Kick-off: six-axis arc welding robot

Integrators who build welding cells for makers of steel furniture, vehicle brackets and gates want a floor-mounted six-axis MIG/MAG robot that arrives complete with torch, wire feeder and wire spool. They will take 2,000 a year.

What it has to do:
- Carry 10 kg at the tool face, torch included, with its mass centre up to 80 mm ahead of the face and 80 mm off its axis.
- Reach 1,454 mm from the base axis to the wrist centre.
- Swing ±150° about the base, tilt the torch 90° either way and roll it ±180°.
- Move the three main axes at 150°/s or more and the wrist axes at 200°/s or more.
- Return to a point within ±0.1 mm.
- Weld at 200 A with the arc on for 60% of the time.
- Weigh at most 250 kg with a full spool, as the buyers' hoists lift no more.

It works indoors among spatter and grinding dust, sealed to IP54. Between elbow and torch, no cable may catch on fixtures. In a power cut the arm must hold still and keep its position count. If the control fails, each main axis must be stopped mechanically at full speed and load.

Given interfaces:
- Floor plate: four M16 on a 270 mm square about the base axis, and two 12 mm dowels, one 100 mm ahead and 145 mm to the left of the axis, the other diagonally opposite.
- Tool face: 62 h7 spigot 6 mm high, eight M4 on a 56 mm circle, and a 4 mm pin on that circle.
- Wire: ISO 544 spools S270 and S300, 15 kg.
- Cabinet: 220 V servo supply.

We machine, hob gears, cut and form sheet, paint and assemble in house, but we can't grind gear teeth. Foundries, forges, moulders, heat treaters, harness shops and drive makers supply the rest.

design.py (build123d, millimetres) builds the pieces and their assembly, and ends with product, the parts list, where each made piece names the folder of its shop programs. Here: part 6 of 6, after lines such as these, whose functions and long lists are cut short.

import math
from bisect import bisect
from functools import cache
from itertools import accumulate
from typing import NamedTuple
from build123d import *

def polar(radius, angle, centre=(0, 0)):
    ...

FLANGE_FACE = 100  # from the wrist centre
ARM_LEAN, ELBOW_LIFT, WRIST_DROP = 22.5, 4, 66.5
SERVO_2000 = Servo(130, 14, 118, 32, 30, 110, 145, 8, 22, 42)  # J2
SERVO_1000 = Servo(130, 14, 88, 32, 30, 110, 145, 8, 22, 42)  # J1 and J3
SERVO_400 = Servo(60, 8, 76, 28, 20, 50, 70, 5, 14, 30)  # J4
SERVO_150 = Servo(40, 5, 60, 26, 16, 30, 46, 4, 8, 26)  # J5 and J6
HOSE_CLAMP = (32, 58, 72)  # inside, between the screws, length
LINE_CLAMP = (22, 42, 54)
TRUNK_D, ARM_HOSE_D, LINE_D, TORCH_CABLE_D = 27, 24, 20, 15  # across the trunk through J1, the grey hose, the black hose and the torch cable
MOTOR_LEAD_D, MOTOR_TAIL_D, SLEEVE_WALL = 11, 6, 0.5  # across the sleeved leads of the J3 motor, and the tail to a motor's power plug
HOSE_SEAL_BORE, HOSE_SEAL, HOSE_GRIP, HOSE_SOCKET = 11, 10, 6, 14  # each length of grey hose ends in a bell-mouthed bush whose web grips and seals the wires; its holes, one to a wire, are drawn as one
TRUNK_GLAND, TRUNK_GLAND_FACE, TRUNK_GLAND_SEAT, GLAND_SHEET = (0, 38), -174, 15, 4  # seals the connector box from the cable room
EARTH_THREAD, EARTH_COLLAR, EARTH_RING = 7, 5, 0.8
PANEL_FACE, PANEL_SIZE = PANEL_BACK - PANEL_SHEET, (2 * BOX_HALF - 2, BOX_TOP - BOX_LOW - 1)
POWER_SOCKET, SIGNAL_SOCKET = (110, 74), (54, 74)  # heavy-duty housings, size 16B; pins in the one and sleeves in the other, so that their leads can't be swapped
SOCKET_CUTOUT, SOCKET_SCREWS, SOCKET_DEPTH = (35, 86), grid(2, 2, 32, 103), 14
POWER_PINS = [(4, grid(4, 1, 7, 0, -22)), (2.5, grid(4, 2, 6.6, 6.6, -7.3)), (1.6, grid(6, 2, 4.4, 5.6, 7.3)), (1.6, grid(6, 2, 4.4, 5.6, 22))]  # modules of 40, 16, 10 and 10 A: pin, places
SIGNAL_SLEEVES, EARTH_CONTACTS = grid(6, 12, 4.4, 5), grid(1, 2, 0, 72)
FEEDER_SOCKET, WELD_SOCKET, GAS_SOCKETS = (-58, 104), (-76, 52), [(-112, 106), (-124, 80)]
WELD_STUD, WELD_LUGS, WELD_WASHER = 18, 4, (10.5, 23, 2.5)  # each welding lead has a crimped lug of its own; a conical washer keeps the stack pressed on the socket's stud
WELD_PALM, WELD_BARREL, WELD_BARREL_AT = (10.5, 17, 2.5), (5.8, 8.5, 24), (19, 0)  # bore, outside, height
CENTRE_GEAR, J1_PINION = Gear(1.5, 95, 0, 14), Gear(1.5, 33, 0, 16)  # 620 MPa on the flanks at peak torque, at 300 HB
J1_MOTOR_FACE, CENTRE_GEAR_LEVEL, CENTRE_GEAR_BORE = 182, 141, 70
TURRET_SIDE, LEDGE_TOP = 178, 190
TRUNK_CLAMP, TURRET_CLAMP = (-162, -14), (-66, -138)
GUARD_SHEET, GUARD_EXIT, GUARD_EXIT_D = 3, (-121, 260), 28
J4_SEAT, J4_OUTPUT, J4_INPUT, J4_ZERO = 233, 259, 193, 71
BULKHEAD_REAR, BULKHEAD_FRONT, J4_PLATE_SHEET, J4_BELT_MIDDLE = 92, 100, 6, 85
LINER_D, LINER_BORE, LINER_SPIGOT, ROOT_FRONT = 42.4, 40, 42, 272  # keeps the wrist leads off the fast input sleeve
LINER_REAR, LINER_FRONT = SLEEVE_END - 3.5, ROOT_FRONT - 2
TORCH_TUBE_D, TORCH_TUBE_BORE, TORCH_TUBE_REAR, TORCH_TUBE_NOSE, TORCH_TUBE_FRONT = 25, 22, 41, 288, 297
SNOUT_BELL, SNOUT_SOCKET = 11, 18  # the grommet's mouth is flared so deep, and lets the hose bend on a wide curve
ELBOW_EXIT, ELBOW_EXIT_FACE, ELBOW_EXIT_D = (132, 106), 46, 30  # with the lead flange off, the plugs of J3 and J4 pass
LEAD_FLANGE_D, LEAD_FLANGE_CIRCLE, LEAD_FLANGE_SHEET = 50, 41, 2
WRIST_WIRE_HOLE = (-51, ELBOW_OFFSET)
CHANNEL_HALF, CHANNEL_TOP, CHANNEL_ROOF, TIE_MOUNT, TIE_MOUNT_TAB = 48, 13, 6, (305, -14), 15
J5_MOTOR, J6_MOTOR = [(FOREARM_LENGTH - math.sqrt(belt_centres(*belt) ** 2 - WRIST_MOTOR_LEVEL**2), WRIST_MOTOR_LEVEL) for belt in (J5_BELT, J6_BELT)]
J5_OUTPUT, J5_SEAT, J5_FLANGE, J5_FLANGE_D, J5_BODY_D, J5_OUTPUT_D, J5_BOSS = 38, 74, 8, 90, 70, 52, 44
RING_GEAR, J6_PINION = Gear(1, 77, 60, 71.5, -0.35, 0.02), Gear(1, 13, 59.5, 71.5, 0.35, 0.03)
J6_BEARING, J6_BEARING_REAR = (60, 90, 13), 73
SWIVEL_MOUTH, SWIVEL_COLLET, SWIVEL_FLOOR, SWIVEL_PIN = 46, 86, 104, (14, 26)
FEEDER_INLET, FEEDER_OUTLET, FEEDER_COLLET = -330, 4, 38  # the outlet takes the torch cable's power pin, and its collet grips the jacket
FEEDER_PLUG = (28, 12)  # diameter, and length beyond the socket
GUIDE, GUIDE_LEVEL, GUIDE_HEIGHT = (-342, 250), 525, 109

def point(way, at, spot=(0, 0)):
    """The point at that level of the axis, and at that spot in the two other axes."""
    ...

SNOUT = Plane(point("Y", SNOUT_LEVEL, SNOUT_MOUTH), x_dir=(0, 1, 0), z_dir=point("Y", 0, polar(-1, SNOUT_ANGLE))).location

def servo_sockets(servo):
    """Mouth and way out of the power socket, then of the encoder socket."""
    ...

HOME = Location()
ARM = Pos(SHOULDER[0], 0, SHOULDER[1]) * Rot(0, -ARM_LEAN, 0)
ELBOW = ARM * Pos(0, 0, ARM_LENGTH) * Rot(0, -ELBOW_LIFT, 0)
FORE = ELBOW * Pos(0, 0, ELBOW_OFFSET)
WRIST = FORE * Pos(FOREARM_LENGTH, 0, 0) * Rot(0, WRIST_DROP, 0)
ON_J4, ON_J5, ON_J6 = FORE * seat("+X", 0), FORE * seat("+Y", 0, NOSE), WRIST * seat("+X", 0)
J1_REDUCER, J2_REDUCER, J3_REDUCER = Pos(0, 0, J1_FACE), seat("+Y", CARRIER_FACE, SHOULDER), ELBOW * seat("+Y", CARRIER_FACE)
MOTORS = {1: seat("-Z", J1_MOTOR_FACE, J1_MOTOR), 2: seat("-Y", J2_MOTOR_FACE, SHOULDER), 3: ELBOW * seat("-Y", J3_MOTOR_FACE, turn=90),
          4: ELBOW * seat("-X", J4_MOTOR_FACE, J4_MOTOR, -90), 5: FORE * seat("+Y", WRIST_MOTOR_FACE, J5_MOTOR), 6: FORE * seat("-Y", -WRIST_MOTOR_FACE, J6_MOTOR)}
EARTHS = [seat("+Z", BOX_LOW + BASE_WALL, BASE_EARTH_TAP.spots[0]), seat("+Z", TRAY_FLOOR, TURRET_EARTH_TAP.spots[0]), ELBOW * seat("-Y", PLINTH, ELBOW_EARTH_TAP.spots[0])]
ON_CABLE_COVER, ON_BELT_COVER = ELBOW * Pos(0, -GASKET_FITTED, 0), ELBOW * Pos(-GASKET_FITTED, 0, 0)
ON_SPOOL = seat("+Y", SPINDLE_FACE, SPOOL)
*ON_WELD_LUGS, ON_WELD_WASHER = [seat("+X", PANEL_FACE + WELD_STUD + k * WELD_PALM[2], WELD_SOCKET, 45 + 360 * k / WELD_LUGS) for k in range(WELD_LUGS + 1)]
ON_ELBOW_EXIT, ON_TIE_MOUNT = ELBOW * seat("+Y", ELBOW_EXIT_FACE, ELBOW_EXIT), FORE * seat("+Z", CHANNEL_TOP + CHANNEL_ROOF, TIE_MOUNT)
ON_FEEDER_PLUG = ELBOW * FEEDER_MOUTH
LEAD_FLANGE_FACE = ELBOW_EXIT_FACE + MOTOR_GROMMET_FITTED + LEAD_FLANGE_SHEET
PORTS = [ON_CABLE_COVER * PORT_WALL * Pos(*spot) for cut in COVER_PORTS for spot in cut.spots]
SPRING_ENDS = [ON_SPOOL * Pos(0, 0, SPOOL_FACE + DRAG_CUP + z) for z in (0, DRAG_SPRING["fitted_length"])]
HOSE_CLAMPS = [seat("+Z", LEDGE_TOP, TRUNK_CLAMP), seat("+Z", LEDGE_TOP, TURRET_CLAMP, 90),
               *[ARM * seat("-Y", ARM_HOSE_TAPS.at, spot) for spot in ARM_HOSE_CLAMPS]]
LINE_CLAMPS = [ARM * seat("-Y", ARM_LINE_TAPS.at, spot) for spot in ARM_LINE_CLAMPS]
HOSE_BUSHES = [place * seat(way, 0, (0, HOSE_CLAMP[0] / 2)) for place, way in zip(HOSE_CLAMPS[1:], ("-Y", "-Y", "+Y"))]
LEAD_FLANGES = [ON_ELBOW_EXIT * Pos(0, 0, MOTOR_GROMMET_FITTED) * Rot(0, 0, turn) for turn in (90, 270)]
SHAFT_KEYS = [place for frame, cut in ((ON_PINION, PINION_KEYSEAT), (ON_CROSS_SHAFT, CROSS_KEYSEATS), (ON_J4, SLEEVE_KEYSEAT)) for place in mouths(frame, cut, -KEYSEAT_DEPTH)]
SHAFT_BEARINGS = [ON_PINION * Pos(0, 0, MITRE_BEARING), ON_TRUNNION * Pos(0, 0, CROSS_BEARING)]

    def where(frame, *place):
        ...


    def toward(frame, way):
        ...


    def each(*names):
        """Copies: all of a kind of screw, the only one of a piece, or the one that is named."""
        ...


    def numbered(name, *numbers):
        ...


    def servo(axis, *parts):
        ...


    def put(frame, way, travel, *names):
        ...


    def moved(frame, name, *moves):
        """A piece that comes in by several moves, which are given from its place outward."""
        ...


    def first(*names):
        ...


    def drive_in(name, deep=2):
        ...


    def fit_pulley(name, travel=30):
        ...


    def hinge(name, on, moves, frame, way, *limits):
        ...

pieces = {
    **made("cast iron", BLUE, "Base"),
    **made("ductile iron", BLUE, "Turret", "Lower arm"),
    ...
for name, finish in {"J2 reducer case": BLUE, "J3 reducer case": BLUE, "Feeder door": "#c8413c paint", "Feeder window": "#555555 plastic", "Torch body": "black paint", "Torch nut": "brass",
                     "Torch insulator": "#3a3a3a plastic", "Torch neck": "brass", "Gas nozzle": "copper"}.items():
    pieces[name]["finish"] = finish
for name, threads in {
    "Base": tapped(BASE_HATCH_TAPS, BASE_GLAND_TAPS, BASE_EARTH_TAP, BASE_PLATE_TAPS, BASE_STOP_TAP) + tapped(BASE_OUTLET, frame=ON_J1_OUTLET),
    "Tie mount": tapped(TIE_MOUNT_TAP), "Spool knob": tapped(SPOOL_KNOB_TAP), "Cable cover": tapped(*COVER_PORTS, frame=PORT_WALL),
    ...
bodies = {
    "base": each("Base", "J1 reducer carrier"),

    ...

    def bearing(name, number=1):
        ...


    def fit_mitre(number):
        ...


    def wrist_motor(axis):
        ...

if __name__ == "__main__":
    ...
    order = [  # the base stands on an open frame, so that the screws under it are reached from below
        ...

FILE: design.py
        put(HOME, "+Y", 30, "J3 O-ring"), put(HOME, "+Y", 120, "@elbow"), drive_in("J3 carrier screw"), put(HOME, "-Y", 30, *numbered("Grease plug", 4, 5)),
        {"group": "forearm", "steps": [first("Forearm"), put(FORE, "-X", 30, "Liner")]},
        put(FORE, "+X", 200, "@forearm"), put(FORE, "+X", 25, *numbered("Forearm washer", *range(1, 7))), drive_in("Forearm screw"),
        put(FORE, "+X", 20, *numbered("Hole plug", 1, 2)), put(FORE, "-X", 20, "Liner collar"),
        moved(FORE, "Tie mount", (0, 0, 30), (J5_MOTOR[0] - TIE_MOUNT[0], 0, 0), (0, -100, 0)), drive_in("Tie mount screw"),
        {"group": "wrist housing", "steps": [first("Wrist housing"), put(WRIST, "+Y", 15, "Grease plug-8")]},
        put(WRIST, "+X", 130, "@wrist housing"), put(FORE, "+Y", 70, "J5 reducer housing", "J5 reducer output", "J5 reducer input"), drive_in("J5 housing screw"), drive_in("J5 output screw", 120),
        {"group": "bearing cap", "steps": [first("Bearing cap"), put(WRIST, "+Y", 15, "Cap O-ring")]}, put(WRIST, "-Y", 80, "@bearing cap"), put(WRIST, "+X", 50, "Rear wrist seal"),
        {"group": "cartridge", "steps": [
            first("Pinion cartridge"), put(WRIST, "+X", 20, *bearing("Needle bearing")), put(WRIST, "-X", 20, *bearing("Shaft bearing", 1)), put(WRIST, "-X", 10, "Cartridge circlip"),
            put(WRIST, "+X", 60, "Pinion shaft"), *fit_mitre(1)]},
        put(WRIST, "-X", 130, "@cartridge"),
        {"group": "output", "steps": [first("Tool flange"), put(WRIST, "+X", 20, "Clocking pin"), put(WRIST, "-X", 30, *bearing("J6 bearing")), put(WRIST, "-X", 20, "Ring gear"), drive_in("Flange screw")]},
        put(WRIST, "+X", 50, "@output"),
        {"group": "retainer", "steps": [first("Bearing retainer"), put(WRIST, "-X", 20, "Front wrist seal")]}, put(WRIST, "+X", 30, "Retainer O-ring"), put(WRIST, "+X", 30, "@retainer"), drive_in("Retainer screw"),
        put(WRIST, "+Z", 40, *numbered("Mesh set screw", 1, 2)),
        {"group": "trunnion", "steps": [
            first("Trunnion"), put(WRIST, "-Y", 20, *bearing("Trunnion bearing")), put(WRIST, "+Y", 15, "Trunnion O-ring"),
            {"group": "cross shaft", "steps": [first("Cross shaft"), put(WRIST, "+Y", 65, *bearing("Shaft bearing", 2)), *fit_mitre(2), put(WRIST, "+Y", 15, *bearing("Tail bearing"))]},
            put(WRIST, "+Y", 50, "@cross shaft"), put(WRIST, "-Y", 30, "Cross shaft seal")]},
        put(WRIST, "-Y", 80, "@trunnion"), drive_in("Trunnion screw"), put(WRIST, "-X", 30, "Sealing cap"), put(WRIST, "+Z", 30, "Grease plug-7"),
        put(WRIST, "-Y", 10, *numbered("Keeper washer", 1, 2)), drive_in("Keeper screw"), put(SHAFT_KEYS[2], "+Z", 10, "Shaft key-3"),
        *fit_pulley("J5 pulley"), *wrist_motor(5), *fit_pulley("J6 pulley"), *wrist_motor(6),
        {"group": "belt cover", "steps": [first("Belt cover"), put(FORE, "-X", 15, "Torch cable grommet")]},
        put(FORE, "-X", 30, "Belt cover gasket"), put(FORE, "-X", 50, "@belt cover"), drive_in("Belt cover screw"), put(FORE, "-X", 270, "Torch tube"),
        put(ELBOW, "-X", 60, "Feeder bracket"), drive_in("Feeder bracket screw"), put(ELBOW, "+Z", 200, "Wire feeder", "Feeder door", "Feeder window"), drive_in("Feeder screw"),
        put(WRIST, "-X", 200, "Torch swivel"), drive_in("Swivel screw"),
        {"group": "torch mount", "steps": [first("Torch mount"), put(WRIST, "+Y", 15, "Torch pin")]}, put(WRIST, "+X", 50, "@torch mount"), drive_in("Mount screw"),
        put(WRIST, "+X", 130, "Torch body", "Torch nut", "Torch insulator", "Torch neck", "Gas nozzle"), drive_in("Torch clamp screw"),
        {"group": "connector plate", "steps": [
            first("Connector plate"), put(HOME, "-X", 30, "Power socket", "Signal socket", "Feeder socket", "Welding socket", *numbered("Gas union", 1, 2)), drive_in("Socket screw"),
            put(HOME, "+X", 30, "Feeder socket nut", "Welding socket nut", *numbered("Gas union nut", 1, 2)),
            *[put(HOME, "+X", 30, f"Welding lug-{k + 1}") for k in range(WELD_LUGS)], put(HOME, "+X", 30, "Lug washer"), drive_in("Lug screw")]},
        {"group": "battery lid", "steps": [first("Battery lid"), put(HOME, "+X", 30, *numbered("Standoff", 1, 2, 3, 4)), put(HOME, "+X", 30, "Battery board"), drive_in("Board screw")]},
        {"group": "cable cover", "steps": [first("Cable cover"), put(PORTS[0], "+Z", 20, *numbered("Air port plug", 1, 2), "Signal port plug")]},
        # The body's harness is drawn in from the base, plugs first and one by one; on its way into the elbow it is threaded through the cable cover, which then hangs on the hose.
        # All else that closes round it is slit, split or slotted, and is fitted afterwards.
        put(ON_FEEDER_PLUG, "+Z", 20, "Feeder plug"), put(HOME, "+Y", 20, "Motor lead grommet"),
        *[moved(place, f"Lead flange-{k + 1}", (8, 0, 0), (0, 0, 15)) for k, place in enumerate(LEAD_FLANGES)], drive_in("Lead flange screw"),
        moved(HOME, "Trunk gland", (-40, 0, 0), (0, 0, 30), (-120, 0, 0)),
        *[moved(HOME, f"Gland plate-{k + 1}", (-40, 0, 0), (0, side * 20, 0), (0, 0, 30), (-120, 0, 0)) for k, side in enumerate((1, -1))], drive_in("Gland screw"),
        put(HOME, "+Z", 20, "Earth nut-1"), put(HOME, "+Z", 130, "Earth nut-2"), put(HOME, "-Y", 20, "Earth nut-3"),
        put(HOME, "+Z", 160, "Trunk sleeve", "Hose bush-1"), put(HOME, "-Y", 70, *numbered("Hose bush", 2, 3), *numbered("Line sleeve", 1, 2)),
        put(HOME, "+Z", 160, *numbered("Hose clamp", 1, 2)), drive_in("Turret clamp screw", 150),
        put(HOME, "-Y", 70, *numbered("Hose clamp", 3, 4), *numbered("Line clamp", 1, 2)), drive_in("Arm clamp screw"), drive_in("Line clamp screw"),
        moved(HOME, "Cable guard", (0, -10, 0), (0, 0, -40), (0, -30, 0)), drive_in("Guard screw"), put(HOME, "-Y", 15, "Guard grommet"),
        put(HOME, "-Y", 40, "Cable cover gasket"), put(HOME, "-Y", 110, "@cable cover"), drive_in("Cable cover screw"), put(ELBOW * SNOUT, "+Z", 25, "Hose grommet"),
        put(HOME, "-X", 20, "Panel gasket"), put(HOME, "-X", 60, "@connector plate"), drive_in("Panel screw"),
        put(HOME, "-X", 60, "Lid gasket"), put(HOME, "-X", 60, "@battery lid"), drive_in("Lid screw"), put(HOME, "-Z", 20, "Base hatch"), drive_in("Hatch screw"),
        put(HOME, "+Y", 30, "Forearm gasket-1"), put(HOME, "+Y", 40, "Left forearm cover"), drive_in("Left cover screw"),
        put(HOME, "-Y", 30, "Forearm gasket-2"), put(HOME, "-Y", 40, "Right forearm cover"), drive_in("Right cover screw"),
        {"group": "spool holder", "steps": [
            first("Spool bracket"), put(HOME, "+Y", 120, "Spool back"), {"group": "spindle", "steps": [first("Spool spindle"), put(HOME, "-Y", 160, "Spindle bolt")]},
            put(HOME, "+Y", 120, "@spindle"), put(HOME, "+Y", 20, *numbered("Spindle nut", 1, 2, 3)), drive_in("Spindle screw"), put(HOME, "+Z", 30, "Conduit fitting"), put(HOME, "-Z", 20, "Conduit nut")]},
        put(HOME, "+Y", 60, "@spool holder"), put(HOME, "+Y", 20, *numbered("Spool bracket washer", 1, 2, 3, 4)), drive_in("Spool bracket screw"),
        put(HOME, "+Y", 160, "Wire spool"), put(HOME, "+Y", 50, "Drag washer"),
        put(HOME, "+Y", 60, "Drag bush"), put(HOME, "+Y", 60, "Drag spring"), put(HOME, "+Y", 50, "Spool nut-1"), put(HOME, "+Y", 170, "Spool cover"), put(HOME, "+Y", 30, "Spool knob")]

    # Rails, all from the controller's cabinet, whose two-channel stop board cuts the servo power and drops the brakes:
    #   servo outputs 3 x 220 V, rated and peak: J1 5 and 15 A, J3 5 and 13 A on 16 A pins; J2 9.5 and 24 A on 40 A pins; J4 2.5 and 7.5 A, J5 and J6 1.6 and 4 A on 10 A pins; a cable to J1 and to J2, loose wires to the rest
    #   brakes 24 V: 0.8 A on J1 to J3, 0.3 A on J4 to J6; a module of their own in the power socket, and two cores beside each motor's phases
    #   encoders 5 V 0.15 A and a serial pair to each drive; signal socket, two rows an axis; three twisted pairs to each encoder, whose screen has a pin in every plug and is earthed at the drive
    #   encoder backup 3.6 V from the battery board, joined to each encoder cable at the signal socket
    #   earth: a core to each motor, and from the power socket's leading earth contacts to studs on base, turret and elbow
    #   feeder 24 V 4 A and gas valve, welding current and two gas lines; from the welding source, in the black hose to the feeder's plug
    #   feeder encoder 5 V 0.1 A with two line-driver channels; beside these in three twisted pairs, whose screen is earthed at the welding source
    MOTOR_AMPS = {1: 5, 2: 9.5, 3: 5, 4: 2.5, 5: 1.6, 6: 1.6}
    MOTOR_CABLES = {1: ("6x0.75 PTFE robot cable", 6.4), 2: ("4x1.5 + 2x0.25 PTFE robot cable", 6.6)}
    MOTOR_WIRES, BRAKE_WIRE = {3: 0.75, 4: 0.5, 5: 0.34, 6: 0.34}, 0.25  # mm2
    POWER_ORDER = (2, 1, 3, 4, 5, 6)
    SMALL_PLUGS, LINK_PLUGS = ("Micro-Fit 2x3", "JST GH 7"), ("Micro-Fit 2x3", "Micro-Fit 2x4")
    ENCODER_CORES = [("5V", "red", 0.15), ("0V", "black", 0.15), ("BAT", "brown", 0.01), ("GND", "white", 0.01), ("SD+", "blue", 0.02), ("SD-", "violet", 0.02), ("SCREEN", "grey", 0)]

    def net(axis, name):
        return name if name in ("PE", "GND") else f"J{axis}_{name}"

    def motor_cores(axis):
        amps, brake, size = MOTOR_AMPS[axis], 0.8 if axis < 4 else 0.3, f" {BRAKE_WIRE} mm2" * (axis == 2)
        return [("U", "red", amps), ("V", "white", amps), ("W", "black", amps), ("PE", "green-yellow", 0), ("BRAKE+", "brown" + size, brake), ("BRAKE-", "blue" + size, brake)]

    def power_pin(axis, core):
        return 4 * POWER_ORDER.index(axis) + core if core <= 4 else 18 + 2 * axis + core

    def signal_pin(axis, core):
        return 12 * (axis - 1) + core

    def far_plug(kind, axis):
        return f"{'link ' * (axis > 4)}{kind}{axis}"

    def motor_cable(axis):
        kind, d = MOTOR_CABLES[axis]
        return {"kind": kind, "d": d, "from": "power", "to": far_plug("m", axis),
                "cores": [[net(axis, name), str(power_pin(axis, k)), str(k), colour, amps] for k, (name, colour, amps) in enumerate(motor_cores(axis), 1)]}

    def motor_wires(axis):
        """Fine-stranded wires without a jacket, which slide on each other in the grey hose and bear its bend over J3."""
        return [[net(axis, name), f"power.{power_pin(axis, k)}", f"{far_plug('m', axis)}.{k}", f"{MOTOR_WIRES[axis] if k <= 4 else BRAKE_WIRE} mm2 flex PTFE {colour}", amps]
                for k, (name, colour, amps) in enumerate(motor_cores(axis), 1)]

    def encoder_cable(axis):
        return {"kind": f"3x2x{0.14 if axis < 3 else 0.08} twisted pair screened robot cable", "d": 4.6 if axis < 3 else 3.4, "from": "signal", "to": far_plug("e", axis),
                "cores": [[net(axis, name), str(signal_pin(axis, k)), str(k), colour, amps] for k, (name, colour, amps) in enumerate(ENCODER_CORES, 1)]}

    def wrist_wires(axis):
        """Loose fine-stranded wires, which bear the twist of J4."""
        return [[net(axis, name), f"link {plug}{axis}.{k}", f"{plug}{axis}.{k}", f"AWG{24 if plug == 'm' and k <= 4 else 28} flex PTFE {colour}", amps]
                for plug, cores in (("m", motor_cores(axis)), ("e", ENCODER_CORES[:4])) for k, (name, colour, amps) in enumerate(cores, 1)]

    def wrist_pair(axis):
        return {"kind": "1x2x0.08 twisted pair screened PTFE robot cable", "d": 2.2, "from": f"link e{axis}", "to": f"e{axis}",
                "cores": [[net(axis, name), str(k), str(k), colour, amps] for k, (name, colour, amps) in enumerate(ENCODER_CORES[4:], 5)]}

    def servo_ends(axis, **more):
        size = {1: SERVO_1000, 2: SERVO_2000, 3: SERVO_1000, 4: SERVO_400}.get(axis, SERVO_150)
        plugs = ("M17 6", "M12 8") if axis < 5 else SMALL_PLUGS
        return {f"{kind}{axis}": {"on": servo(axis, part if axis < 5 else "encoder")[0], "by": plug, "at": where(MOTORS[axis], *mouth), "out": toward(MOTORS[axis], out), "row": toward(MOTORS[axis], "+Y" if axis < 5 else "+X"),
                                  "keyed": "label with the axis", **more}
                for kind, part, plug, (mouth, out) in zip("me", ("stator", "encoder"), plugs, servo_sockets(size))}

    def socket_end(copy, spot, contacts):
        """The crimped contacts in the back of a heavy-duty insert."""
        back, places = PANEL_FACE + SOCKET_DEPTH, {**dict(enumerate(contacts, 1)), "PE1": EARTH_CONTACTS[0], "PE2": EARTH_CONTACTS[1]}
        return {"on": copy, "by": "ferrule", "at": [back, *spot], "out": [1, 0, 0], "keyed": "pins in the power socket, sleeves in the signal socket",
                "pins": {str(name): [back, round(spot[0] + u, 1), round(spot[1] - v, 1)] for name, (u, v) in places.items()}}

    def end(copy, by, frame, place, way, **more):
        return {"on": copy, "by": by, "at": where(frame, *place), "out": toward(frame, way), **more}

    def hold(copy, frame, place, way, **more):
        return {**({"by": copy} if copy else {}), "at": where(frame, *place), "along": toward(frame, way), **more}

    def clamp_hold(lining, clamp, place, size):
        return hold(lining, place, (0, 0, size[0] / 2), "+Y", after=clamp)

    def covered(cover, *via):
        return {"via": list(via), "cover": cover}

    def sleeve(across, colour="black"):
        """A smooth, soft sleeve that lies loose round its wires."""
        return f"{colour} sleeve {across - 2 * SLEEVE_WALL:g}"

    GREY_HOSE, BLACK_HOSE = sleeve(ARM_HOSE_D, "dark grey"), sleeve(LINE_D)
    FEEDER_WIRES = [("FEED+", "red", 4), ("FEED-", "black", 4), ("VALVE+", "brown", 0.4), ("VALVE-", "blue", 0.4)]
    WELDING_AMPS = 170  # heating value of 220 A with the arc on for 60% of the time, or 340 A for 25%; fine-stranded ropes side by side carry it, to bear the twist
    WRIST_PLUGS = {"m5": (188, -92), "m6": (188, -112), "e5": (204, -92), "e6": (204, -112)}

    def wrist_plugs(other, way):
        """One half of each pair under the cable cover, where the wrist's harness parts from the body's."""
        return {f"link {name}": {"by": LINK_PLUGS[name[0] == "e"], "mates": f"{other}.link {name}", "body": "elbow", "at": where(ELBOW, *spot, 186), "out": toward(ELBOW, way), "row": [0, 1, 0],
                                 "keyed": "label with the axis", "fitted_in_place": True} for name, spot in WRIST_PLUGS.items()}

    def welding_leads(mm2, ends):
        return [["WELD+", start, finish, f"{mm2} mm2 flex PTFE black", round(WELDING_AMPS / len(ends), 1)] for start, finish in ends]

    def feeder_cable(kind, d, first_pin, *cores):
        return {"kind": kind, "d": d, "from": "control in", "to": "feeder", "cores": [[name, str(k), str(k), colour, amps] for k, (name, colour, amps) in enumerate(cores, first_pin)]}

    harnesses = [
        {"name": "Body", "after": "Torch clamp screw-1",
         "ends": {
             "power": socket_end("Power socket-1", POWER_SOCKET, [spot for _, spots in POWER_PINS for spot in spots]), "signal": socket_end("Signal socket-1", SIGNAL_SOCKET, SIGNAL_SLEEVES),
             "battery": {"board": "Battery board-1", "ref": "J1"},
             **{f"earth {k + 1}": end(f"Earth stud-{k + 1}", "ring M5", EARTHS[k], (0, 0, EARTH_COLLAR), way, row=toward(EARTHS[k], "+Z")) for k, way in enumerate(("+Y", "-Y", "+Y"))},
             "control in": end("Feeder socket-1", "solder", HOME, (PANEL_FACE + 14, *FEEDER_SOCKET), "+X"),
             **{f"lug {k}": end("Welding socket-1", "ring M10", place, (*WELD_BARREL_AT, WELD_BARREL[2]), "+Z", drawn=f"Welding lug-{k}", mm2=16, amps=100) for k, place in enumerate(ON_WELD_LUGS, 1)},
             **{f"gas in {k + 1}": end(f"Gas union-{k + 1}", "fitting", HOME, (PANEL_FACE + 14, *spot), "+X") for k, spot in enumerate(GAS_SOCKETS)},
             **servo_ends(1), **servo_ends(2, exit=[0, 0, -1], row=[0, 1, 0]), **servo_ends(3), **servo_ends(4, exit=toward(ELBOW, "-X")),
             **wrist_plugs("Wrist", "-Z"),
             "feeder": end("Wire feeder-1", "M40 16", ON_FEEDER_PLUG, (0, 0, FEEDER_PLUG[1]), "+Z", drawn="Feeder plug-1", after="Feeder plug-1", mm2=16, amps=100)},
         "holds": {
             "c1": hold("Trunk gland-1", HOME, point("X", TRUNK_GLAND_FACE + TRUNK_GLAND_SEAT / 2, TRUNK_GLAND), "+X", after="Gland screw-1"),
             "tray": hold(None, HOME, (TRUNK_CLAMP[0], TRUNK_CLAMP[1] - 30, LEDGE_TOP + HOSE_CLAMP[0] / 2), "-Y"),
             "c2": clamp_hold("Trunk sleeve-1", "Hose clamp-1", HOSE_CLAMPS[0], HOSE_CLAMP),
             **{f"c{k + 2}": hold(f"Hose bush-{k}", place, (0, 0, HOSE_GRIP / 2), "+Z", after=f"Hose clamp-{k + 1}") for k, place in enumerate(HOSE_BUSHES, 1)},
             **{f"l{k}": clamp_hold(f"Line sleeve-{k}", f"Line clamp-{k}", place, LINE_CLAMP) for k, place in enumerate(LINE_CLAMPS, 1)},
             "guard": hold("Guard grommet-1", HOME, point("Y", -TURRET_SIDE - GUARD_SHEET / 2, GUARD_EXIT), "-Y", after="Guard grommet-1"),
             "snout": hold("Hose grommet-1", ON_CABLE_COVER * SNOUT, (0, 0, -SNOUT_BELL - 2), "-Z", after="Hose grommet-1"), "cover": hold(None, ON_CABLE_COVER * SNOUT, (0, 0, -SNOUT_BELL - 22), "-Z"),
             "exit": hold("Motor lead grommet-1", ELBOW, point("Y", LEAD_FLANGE_FACE - LEAD_FLANGE_SHEET / 2, ELBOW_EXIT), "+Y", after="Lead flange screw-1"),
             "fork": hold(None, ELBOW, point("Y", LEAD_FLANGE_FACE + 19, ELBOW_EXIT), "+Y"), "loop": hold(None, ELBOW, (30, 160, -135), (-0.25, 0, -1))},
         "runs": [
             covered("ties", "power", 205, "c1"), covered("ties", "control in", 192, "c1"), *[[name, length, "c1"] for name, length in (("signal", 180), ("gas in 1", 220), ("gas in 2", 220))],
             *[[f"lug {k}", length, "c1"] for k, length in enumerate((160, 180, 180, 160), 1)],
             ["battery", 190, [-225, 20, 100], "signal"], ["power", 125, [-240, 105, 50], "earth 1"], ["tray", 85, [-176, -92, 198], "earth 2"], ["cover", 150, where(ELBOW, 158, -105, 190), "earth 3"],
             # the greased cables lie loose in their sleeve, slide in the liner and arch behind the guard, so that each spreads its twist over the whole length
             covered(sleeve(TRUNK_D), "c1", 645, [-95, 0, 27], [-24, 0, 33], [4, 0, 100], [4, 0, 195], [-12, 6, 248], [-62, 32, 268], [-112, 64, 250], [-150, 62, 218], [-162, 25, 206], "c2"),
             covered("tape", "c2", 30, "tray"),
             ["tray", 315, [-130, -85, 235], [-100, -50, 262], [-160, 40, 262], "m1"], ["tray", 320, [-135, -90, 245], [-110, -50, 275], [-135, 50, 290], "e1"],
             ["tray", 450, [-115, -90, 215], [-30, -45, 250], [50, 28, 290], [80, 85, 350], "m2"], ["tray", 520, [-115, -98, 222], [-25, -62, 250], [45, 10, 290], [85, 130, 352], "e2"],
             covered("sleeve", "tray", 162, [-135, -108, 206], "c3"),
             covered(GREY_HOSE, "c3", 488, [35, -150, 252], [102, -156, 318], [142, -156, 400], [133, -148, 475], "c4"),
             covered("dark grey sleeve", "c4", 347, where(ARM, -32, -144, 310), "c5"),
             covered(GREY_HOSE, "c5", 294, where(ARM, 4, -148, 590), "snout"), ["snout", 20, "cover"],
             *[["cover", length, f"link {name}"] for name, length in zip(WRIST_PLUGS, (125, 115, 140, 135))],
             covered(sleeve(MOTOR_LEAD_D), "cover", 230, where(ELBOW, 142, -100, 138), where(ELBOW, 148, -50, 124), where(ELBOW, 136, 5, 108), "exit", 20, "fork"),
             covered(sleeve(MOTOR_LEAD_D), "fork", 298, where(ELBOW, 90, 125, 60), "loop"),
             covered(sleeve(MOTOR_TAIL_D), "loop", 175, where(ELBOW, 10, 115, -190), "m3"), ["loop", 160, where(ELBOW, 4, 152, -180), "e3"],
             covered(sleeve(MOTOR_TAIL_D), "fork", 52, "m4"), ["fork", 105, "e4"],
             covered(BLACK_HOSE, "tray", 160, [-135, -110, 246], "guard"),
             covered(BLACK_HOSE, "guard", 572, [-70, -232, 274], [6, -228, 304], [74, -210, 350], [118, -196, 425], [112, -192, 515], "l1", 204, "l2",
                     475, where(ELBOW, -14, -203, -50), where(ELBOW, -8, -175, 65), where(ELBOW, -6, -105, 118), "feeder")],
         "wires": [["PE", "power.PE1", "earth 1.1", "2.5 mm2 green-yellow"], *[["PE", start, finish, "1.5 mm2 flex PTFE green-yellow"] for start, finish in (("power.PE2", "earth 2.1"), ("earth 2.1", "earth 3.1"))]]
         + [[net(axis, name), f"battery.{2 * axis - 1 + k}", f"signal.{signal_pin(axis, k + 3)}", f"AWG26 {colour}", amps] for axis in range(1, 7) for k, (name, colour, amps) in enumerate(ENCODER_CORES[2:4])]
         + [wire for axis in MOTOR_WIRES for wire in motor_wires(axis)]
         + [[name, f"control in.{k}", f"feeder.{k}", f"0.75 mm2 flex PTFE {colour}", amps] for k, (name, colour, amps) in enumerate(FEEDER_WIRES, 1)]
         + welding_leads(16, [(f"lug {k + 1}.1", f"feeder.{13 + k}") for k in range(WELD_LUGS)]),
         "cables": [
             *map(motor_cable, MOTOR_CABLES), *map(encoder_cable, MOTOR_AMPS),
             feeder_cable("3x2x0.14 twisted pair screened robot cable", 4.6, 5, ("FEED_5V", "red", 0.1), ("FEED_0V", "black", 0.1), ("FEED_A+", "white", 0.02), ("FEED_A-", "brown", 0.02),
                          ("FEED_B+", "blue", 0.02), ("FEED_B-", "violet", 0.02), ("FEED_SCREEN", "grey", 0)),
             *[{"kind": "black PU hose 6x4", "d": 6, "from": f"gas in {k}", "to": "feeder"} for k in (1, 2)]]},
        {"name": "Wrist", "after": "Tie mount screw-1",
         "ends": {**wrist_plugs("Body", "+Z"), **servo_ends(5, after="J6 belt-1"), **servo_ends(6, after="J6 belt-1")},
         "holds": {"bulkhead": hold("Wrist lead grommet-1", ELBOW, point("X", BULKHEAD_REAR + 7, WRIST_WIRE_HOLE), "-X"),
                   "tie": {"tie": "Tie mount-1", "at": where(ON_TIE_MOUNT, 0, 0, 8.5), "along": toward(FORE, "+X")}},
         "runs": [*[[f"link {name}", length, where(ELBOW, 174, -84, 216), where(ELBOW, 136, *WRIST_WIRE_HOLE), "bulkhead"] for name, length in zip(WRIST_PLUGS, (120, 135, 135, 148))],
                  covered("braid", "bulkhead", 325, where(FORE, 72, -51, 2), where(FORE, 58, -32, 14),
                          *[where(FORE, x, *polar((LINER_BORE + TORCH_TUBE_D) / 4, angle)) for x, angle in ((78, 130), (140, 120), (200, 108), (LINER_FRONT, 95))], "tie"),
                  *[["tie", length, where(FORE, 332, -24, 27), where(FORE, 346, -54, 32), where(FORE, 342, -70, 48), name] for name, length in (("m5", 135), ("e5", 140))],
                  *[["tie", length, where(FORE, 355, 6, 27), where(FORE, 378, 46, 32), where(FORE, 394, 68, 48), name] for name, length in (("m6", 180), ("e6", 180))]],
         "wires": wrist_wires(5) + wrist_wires(6), "cables": [wrist_pair(5), wrist_pair(6)]},
        # A coaxial torsion cable: eight copper ropes are laid round the gas tube, which has the wire liner in it, under one jacket. Each end is a power pin that takes all three
        {"name": "Torch", "after": "Swivel screw-1",
         "ends": {"feeder": end("Wire feeder-1", "ferrule", FORE, (FEEDER_OUTLET, 0, 0), "+X", mm2=50, amps=400),
                  "torch": end("Torch swivel-1", "ferrule", WRIST, (SWIVEL_FLOOR, 0, 0), "-X", mm2=50, amps=400)},
         "holds": {"outlet": hold("Wire feeder-1", FORE, (FEEDER_COLLET - 4, 0, 0), "+X"), "swivel": hold("Torch swivel-1", WRIST, (SWIVEL_COLLET, 0, 0), "+X")},
         "runs": [covered("sleeve", "feeder", 25, "outlet", 696, where(FORE, 80, 0, 0), where(FORE, 250, 0, 0), where(FORE, 430, 0, 0), where(FORE, 580, 0, 30), where(WRIST, 30, 0, 0), "swivel", 13, "torch")],
         "wires": welding_leads(6, [("feeder.1", "torch.1")] * 8),
         "cables": [{"kind": "PA gas hose 6x5 round the wire liner", "d": 6, "from": "feeder", "to": "torch"}]}]

    product = {
        "name": "Six-axis hollow-wrist arc welding robot, 10 kg, 1454 mm",
        "yearly": 2000,
        "pieces": pieces,
        "bodies": bodies,
        "joins": [[*each(a, b), "snap"] for a, b in (
            ("Guard grommet", "Cable guard"), ("Hose grommet", "Cable cover"), ("Wrist lead grommet", "Elbow housing"),
            ("Torch cable grommet", "Belt cover"), ("Torch tube", "Torch cable grommet"), ("Tube liner", "Cable tube"))] + [[*each("Feeder window", "Feeder door"), "glue"]] + [[*each(a, b), "press"] for a, b in (
            ("Cable tube", "Base"), ("Liner", "Forearm"), ("Liner collar", "Liner"), ("Clocking pin", "Tool flange"), ("Torch pin", "Torch mount"),
            ("Sleeve bearing outer", "Elbow housing"), ("Sleeve bearing inner", "Input sleeve"), ("Trunnion bearing inner", "Trunnion"),
            ("Needle bearing outer", "Pinion cartridge"), ("Shaft bearing outer-1", "Pinion cartridge"), ("Shaft bearing outer-2", "Trunnion"), ("Shaft bearing inner-1", "Pinion shaft"),
            # rubber-clad parts are sold some tenths over their bore, and are drawn as they sit
            ("Tube seal", "Turret"), ("Hole plug-1", "Forearm"), ("Hole plug-2", "Forearm"), ("Sealing cap", "Wrist housing"), ("Rear wrist seal", "Wrist housing"), ("Front wrist seal", "Bearing retainer"),
            ("Cross shaft seal", "Trunnion"),
            # j5 seats, drawn at their nominal size
            ("Shaft bearing inner-2", "Cross shaft"), ("Tail bearing inner", "Cross shaft"))]
        + [[lining, clamp, "clamp"] for lining, clamp in zip(each("Trunk sleeve", *numbered("Hose bush", 1, 2, 3), *numbered("Line sleeve", 1, 2)), numbered("Hose clamp", 1, 2, 3, 4) + numbered("Line clamp", 1, 2))],
        "joints": [  # the controller's limits; it also keeps the torch off the turret when J3 is folded, which a single range can't say
            hinge("J1", "base", "turret", J1_REDUCER, "+Z", -167, 167),
            hinge("J2", "turret", "lower arm", J2_REDUCER, "+Z", ARM_LEAN - 90, ARM_LEAN + 155),
            hinge("J3", "lower arm", "elbow", J3_REDUCER, "-Z", -80 - ELBOW_LIFT, 155 - ELBOW_LIFT),
            hinge("J4", "elbow", "forearm", ON_J4 * Pos(0, 0, J4_OUTPUT), "+Z", -190, 190),
            hinge("J5", "forearm", "wrist", WRIST, "+Y", -105 - WRIST_DROP, 130 - WRIST_DROP),
            hinge("J6", "wrist", "flange", ON_J6 * Pos(0, 0, J6_BEARING_REAR), "+Z", -210, 210),
            hinge("centre gear", "turret", "centre gear", Pos(0, 0, CENTRE_GEAR_LEVEL), "+Z"),
            hinge("J4 input", "elbow", "J4 input", ON_J4 * Pos(0, 0, J4_INPUT), "+Z"),
            hinge("J5 input", "forearm", "J5 input", ON_J5 * Pos(0, 0, J5_SEAT), "+Z"),
            hinge("pinion shaft", "wrist", "pinion shaft", SHAFT_BEARINGS[0], "+Z"),
            hinge("cross shaft", "wrist", "cross shaft", SHAFT_BEARINGS[1], "+Z"),
            *[hinge(f"J{axis} rotor", on, f"J{axis} rotor", MOTORS[axis], way)
              for axis, on, way in ((1, "turret", "-Z"), (2, "turret", "-Z"), (3, "elbow", "-Z"), (4, "elbow", "-Z"), (5, "forearm", "+Z"), (6, "forearm", "+Z"))],
            {**hinge("spool", "turret", "spool", ON_SPOOL, "+Z"), "holds_by": each("Drag washer", "Wire spool")}],
        "couples": [
            {"follows": "centre gear", "drive": "J1", "ratio": -36.75, "between": each("J1 reducer input", "J1 reducer carrier"), "unit": True},
            {"follows": "J1 rotor", "drive": "centre gear", "ratio": -CENTRE_GEAR.teeth / J1_PINION.teeth, "between": each("J1 pinion", "Centre gear")},
            {"follows": "J2 rotor", "drive": "J2", "ratio": 101, "between": each("J2 reducer input", "J2 reducer carrier"), "unit": True},
            {"follows": "J3 rotor", "drive": "J3", "ratio": 105, "between": each("J3 reducer input", "J3 reducer carrier"), "unit": True},
            {"follows": "J4 input", "drive": "J4", "ratio": -50, "between": each("J4 reducer input", "J4 reducer output"), "unit": True},
            {"follows": "J4 rotor", "drive": "J4 input", "between": each("J4 motor pulley", "J4 pulley"), "belt": "J4 belt-1"},
            {"follows": "J5 input", "drive": "J5", "ratio": -50, "between": each("J5 reducer input", "J5 reducer output"), "unit": True},
            {"follows": "J5 rotor", "drive": "J5 input", "between": each("J5 motor pulley", "J5 pulley"), "belt": "J5 belt-1"},
            {"follows": "pinion shaft", "drive": "J6", "ratio": -RING_GEAR.teeth / J6_PINION.teeth, "between": each("Pinion shaft", "Ring gear")},
            {"follows": "cross shaft", "drive": "pinion shaft", "ratio": -1, "between": numbered("Mitre gear", 2, 1)},
            {"follows": "J6 rotor", "drive": "cross shaft", "between": each("J6 motor pulley", "J6 pulley"), "belt": "J6 belt-1"}],

        "drives": [  # motor torque x ratio x efficiency, within the rating of the reducer, or on J6 of the belt
            {"joint": f"J{axis}", "by": servo(axis, "stator", "rotor"), "rated": rated, "peak": peak, "speed": speed, "brake": True, **({"with": "J5"} if axis == 6 else {})}
            for axis, rated, peak, speed in ((1, 400, 1200, 169), (2, 765, 1960, 169), (3, 400, 1029, 169), (4, 52, 155, 301), (5, 25, 56, 220), (6, 11, 26, 743))],
        "springs": [{"copy": "Drag spring-1", "from": ["turret", where(SPRING_ENDS[0], 0, 0, 0)], "to": ["turret", where(SPRING_ENDS[1], 0, 0, 0)]}],
        "tools": [{"on": "Tool flange-1", "at": where(WRIST, FLANGE_FACE, 0, 0), "payload_kg": 10}],
        # The lined conduit that leads the welding wire from the spool to the feeder hangs free between its two ends; its middle points only give its shape
        # It is 1.75 m long, as its ends move up to 1.56 m apart; at rest the slack lies in a loop across the robot's back
        "cables": [
            {"d": 9, "finish": "#3a3a3a plastic", "through": [
                ["turret", [*GUIDE, GUIDE_LEVEL + GUIDE_HEIGHT], [0, 0, 1]], ["turret", [-370, 150, 765], [-0.35, -0.85, 0.35]], ["turret", [-495, -55, 755], [-0.55, -0.8, -0.2]],
                ["turret", [-635, -250, 725], [-0.55, -0.85, 0.05]], ["lower arm", [-705, -525, 825], [0.4, -0.65, 0.65]], ["elbow", [-605, -540, 915], [0.75, 0.45, 0.5]],
                ["elbow", [-535, -360, 965], [0, 1, 0]], ["elbow", [-545, -115, 970], [0.2, 1, 0.15]],
                ["elbow", where(FORE, FEEDER_INLET, 0, 0), toward(FORE, "+X")]]}],
        "harnesses": harnesses,
        "order": order,
        "show": [
            {"move": {"J1": -35, "J2": 34, "J3": -6, "J4": 25, "J5": 0, "J6": -40}, "seconds": 1.4},
            {"move": {"J1": -20, "J2": 43, "J3": -10, "J4": 15, "J5": -10, "J6": -25}, "seconds": 0.6},
            {"move": {"J1": 20, "J4": -15, "J6": 25, "spool": 180}, "seconds": 2, "steady": True},
            {"move": {"J1": 40, "J2": 30, "J3": 5, "J4": -70, "J5": 10, "J6": 185}, "seconds": 1.2},
            {"move": {"J1": 0, "J2": 0, "J3": 0, "J4": 0, "J5": 0, "J6": 0}, "seconds": 1.2}],
        "stands": False,
        "mounted": ["Base-1"],
        "spec": {"grams": 200000, "volts": 220, "ip": 54}}  # 170 kg of robot, and an estimated 30 kg of feeder, full spool, brackets and torch
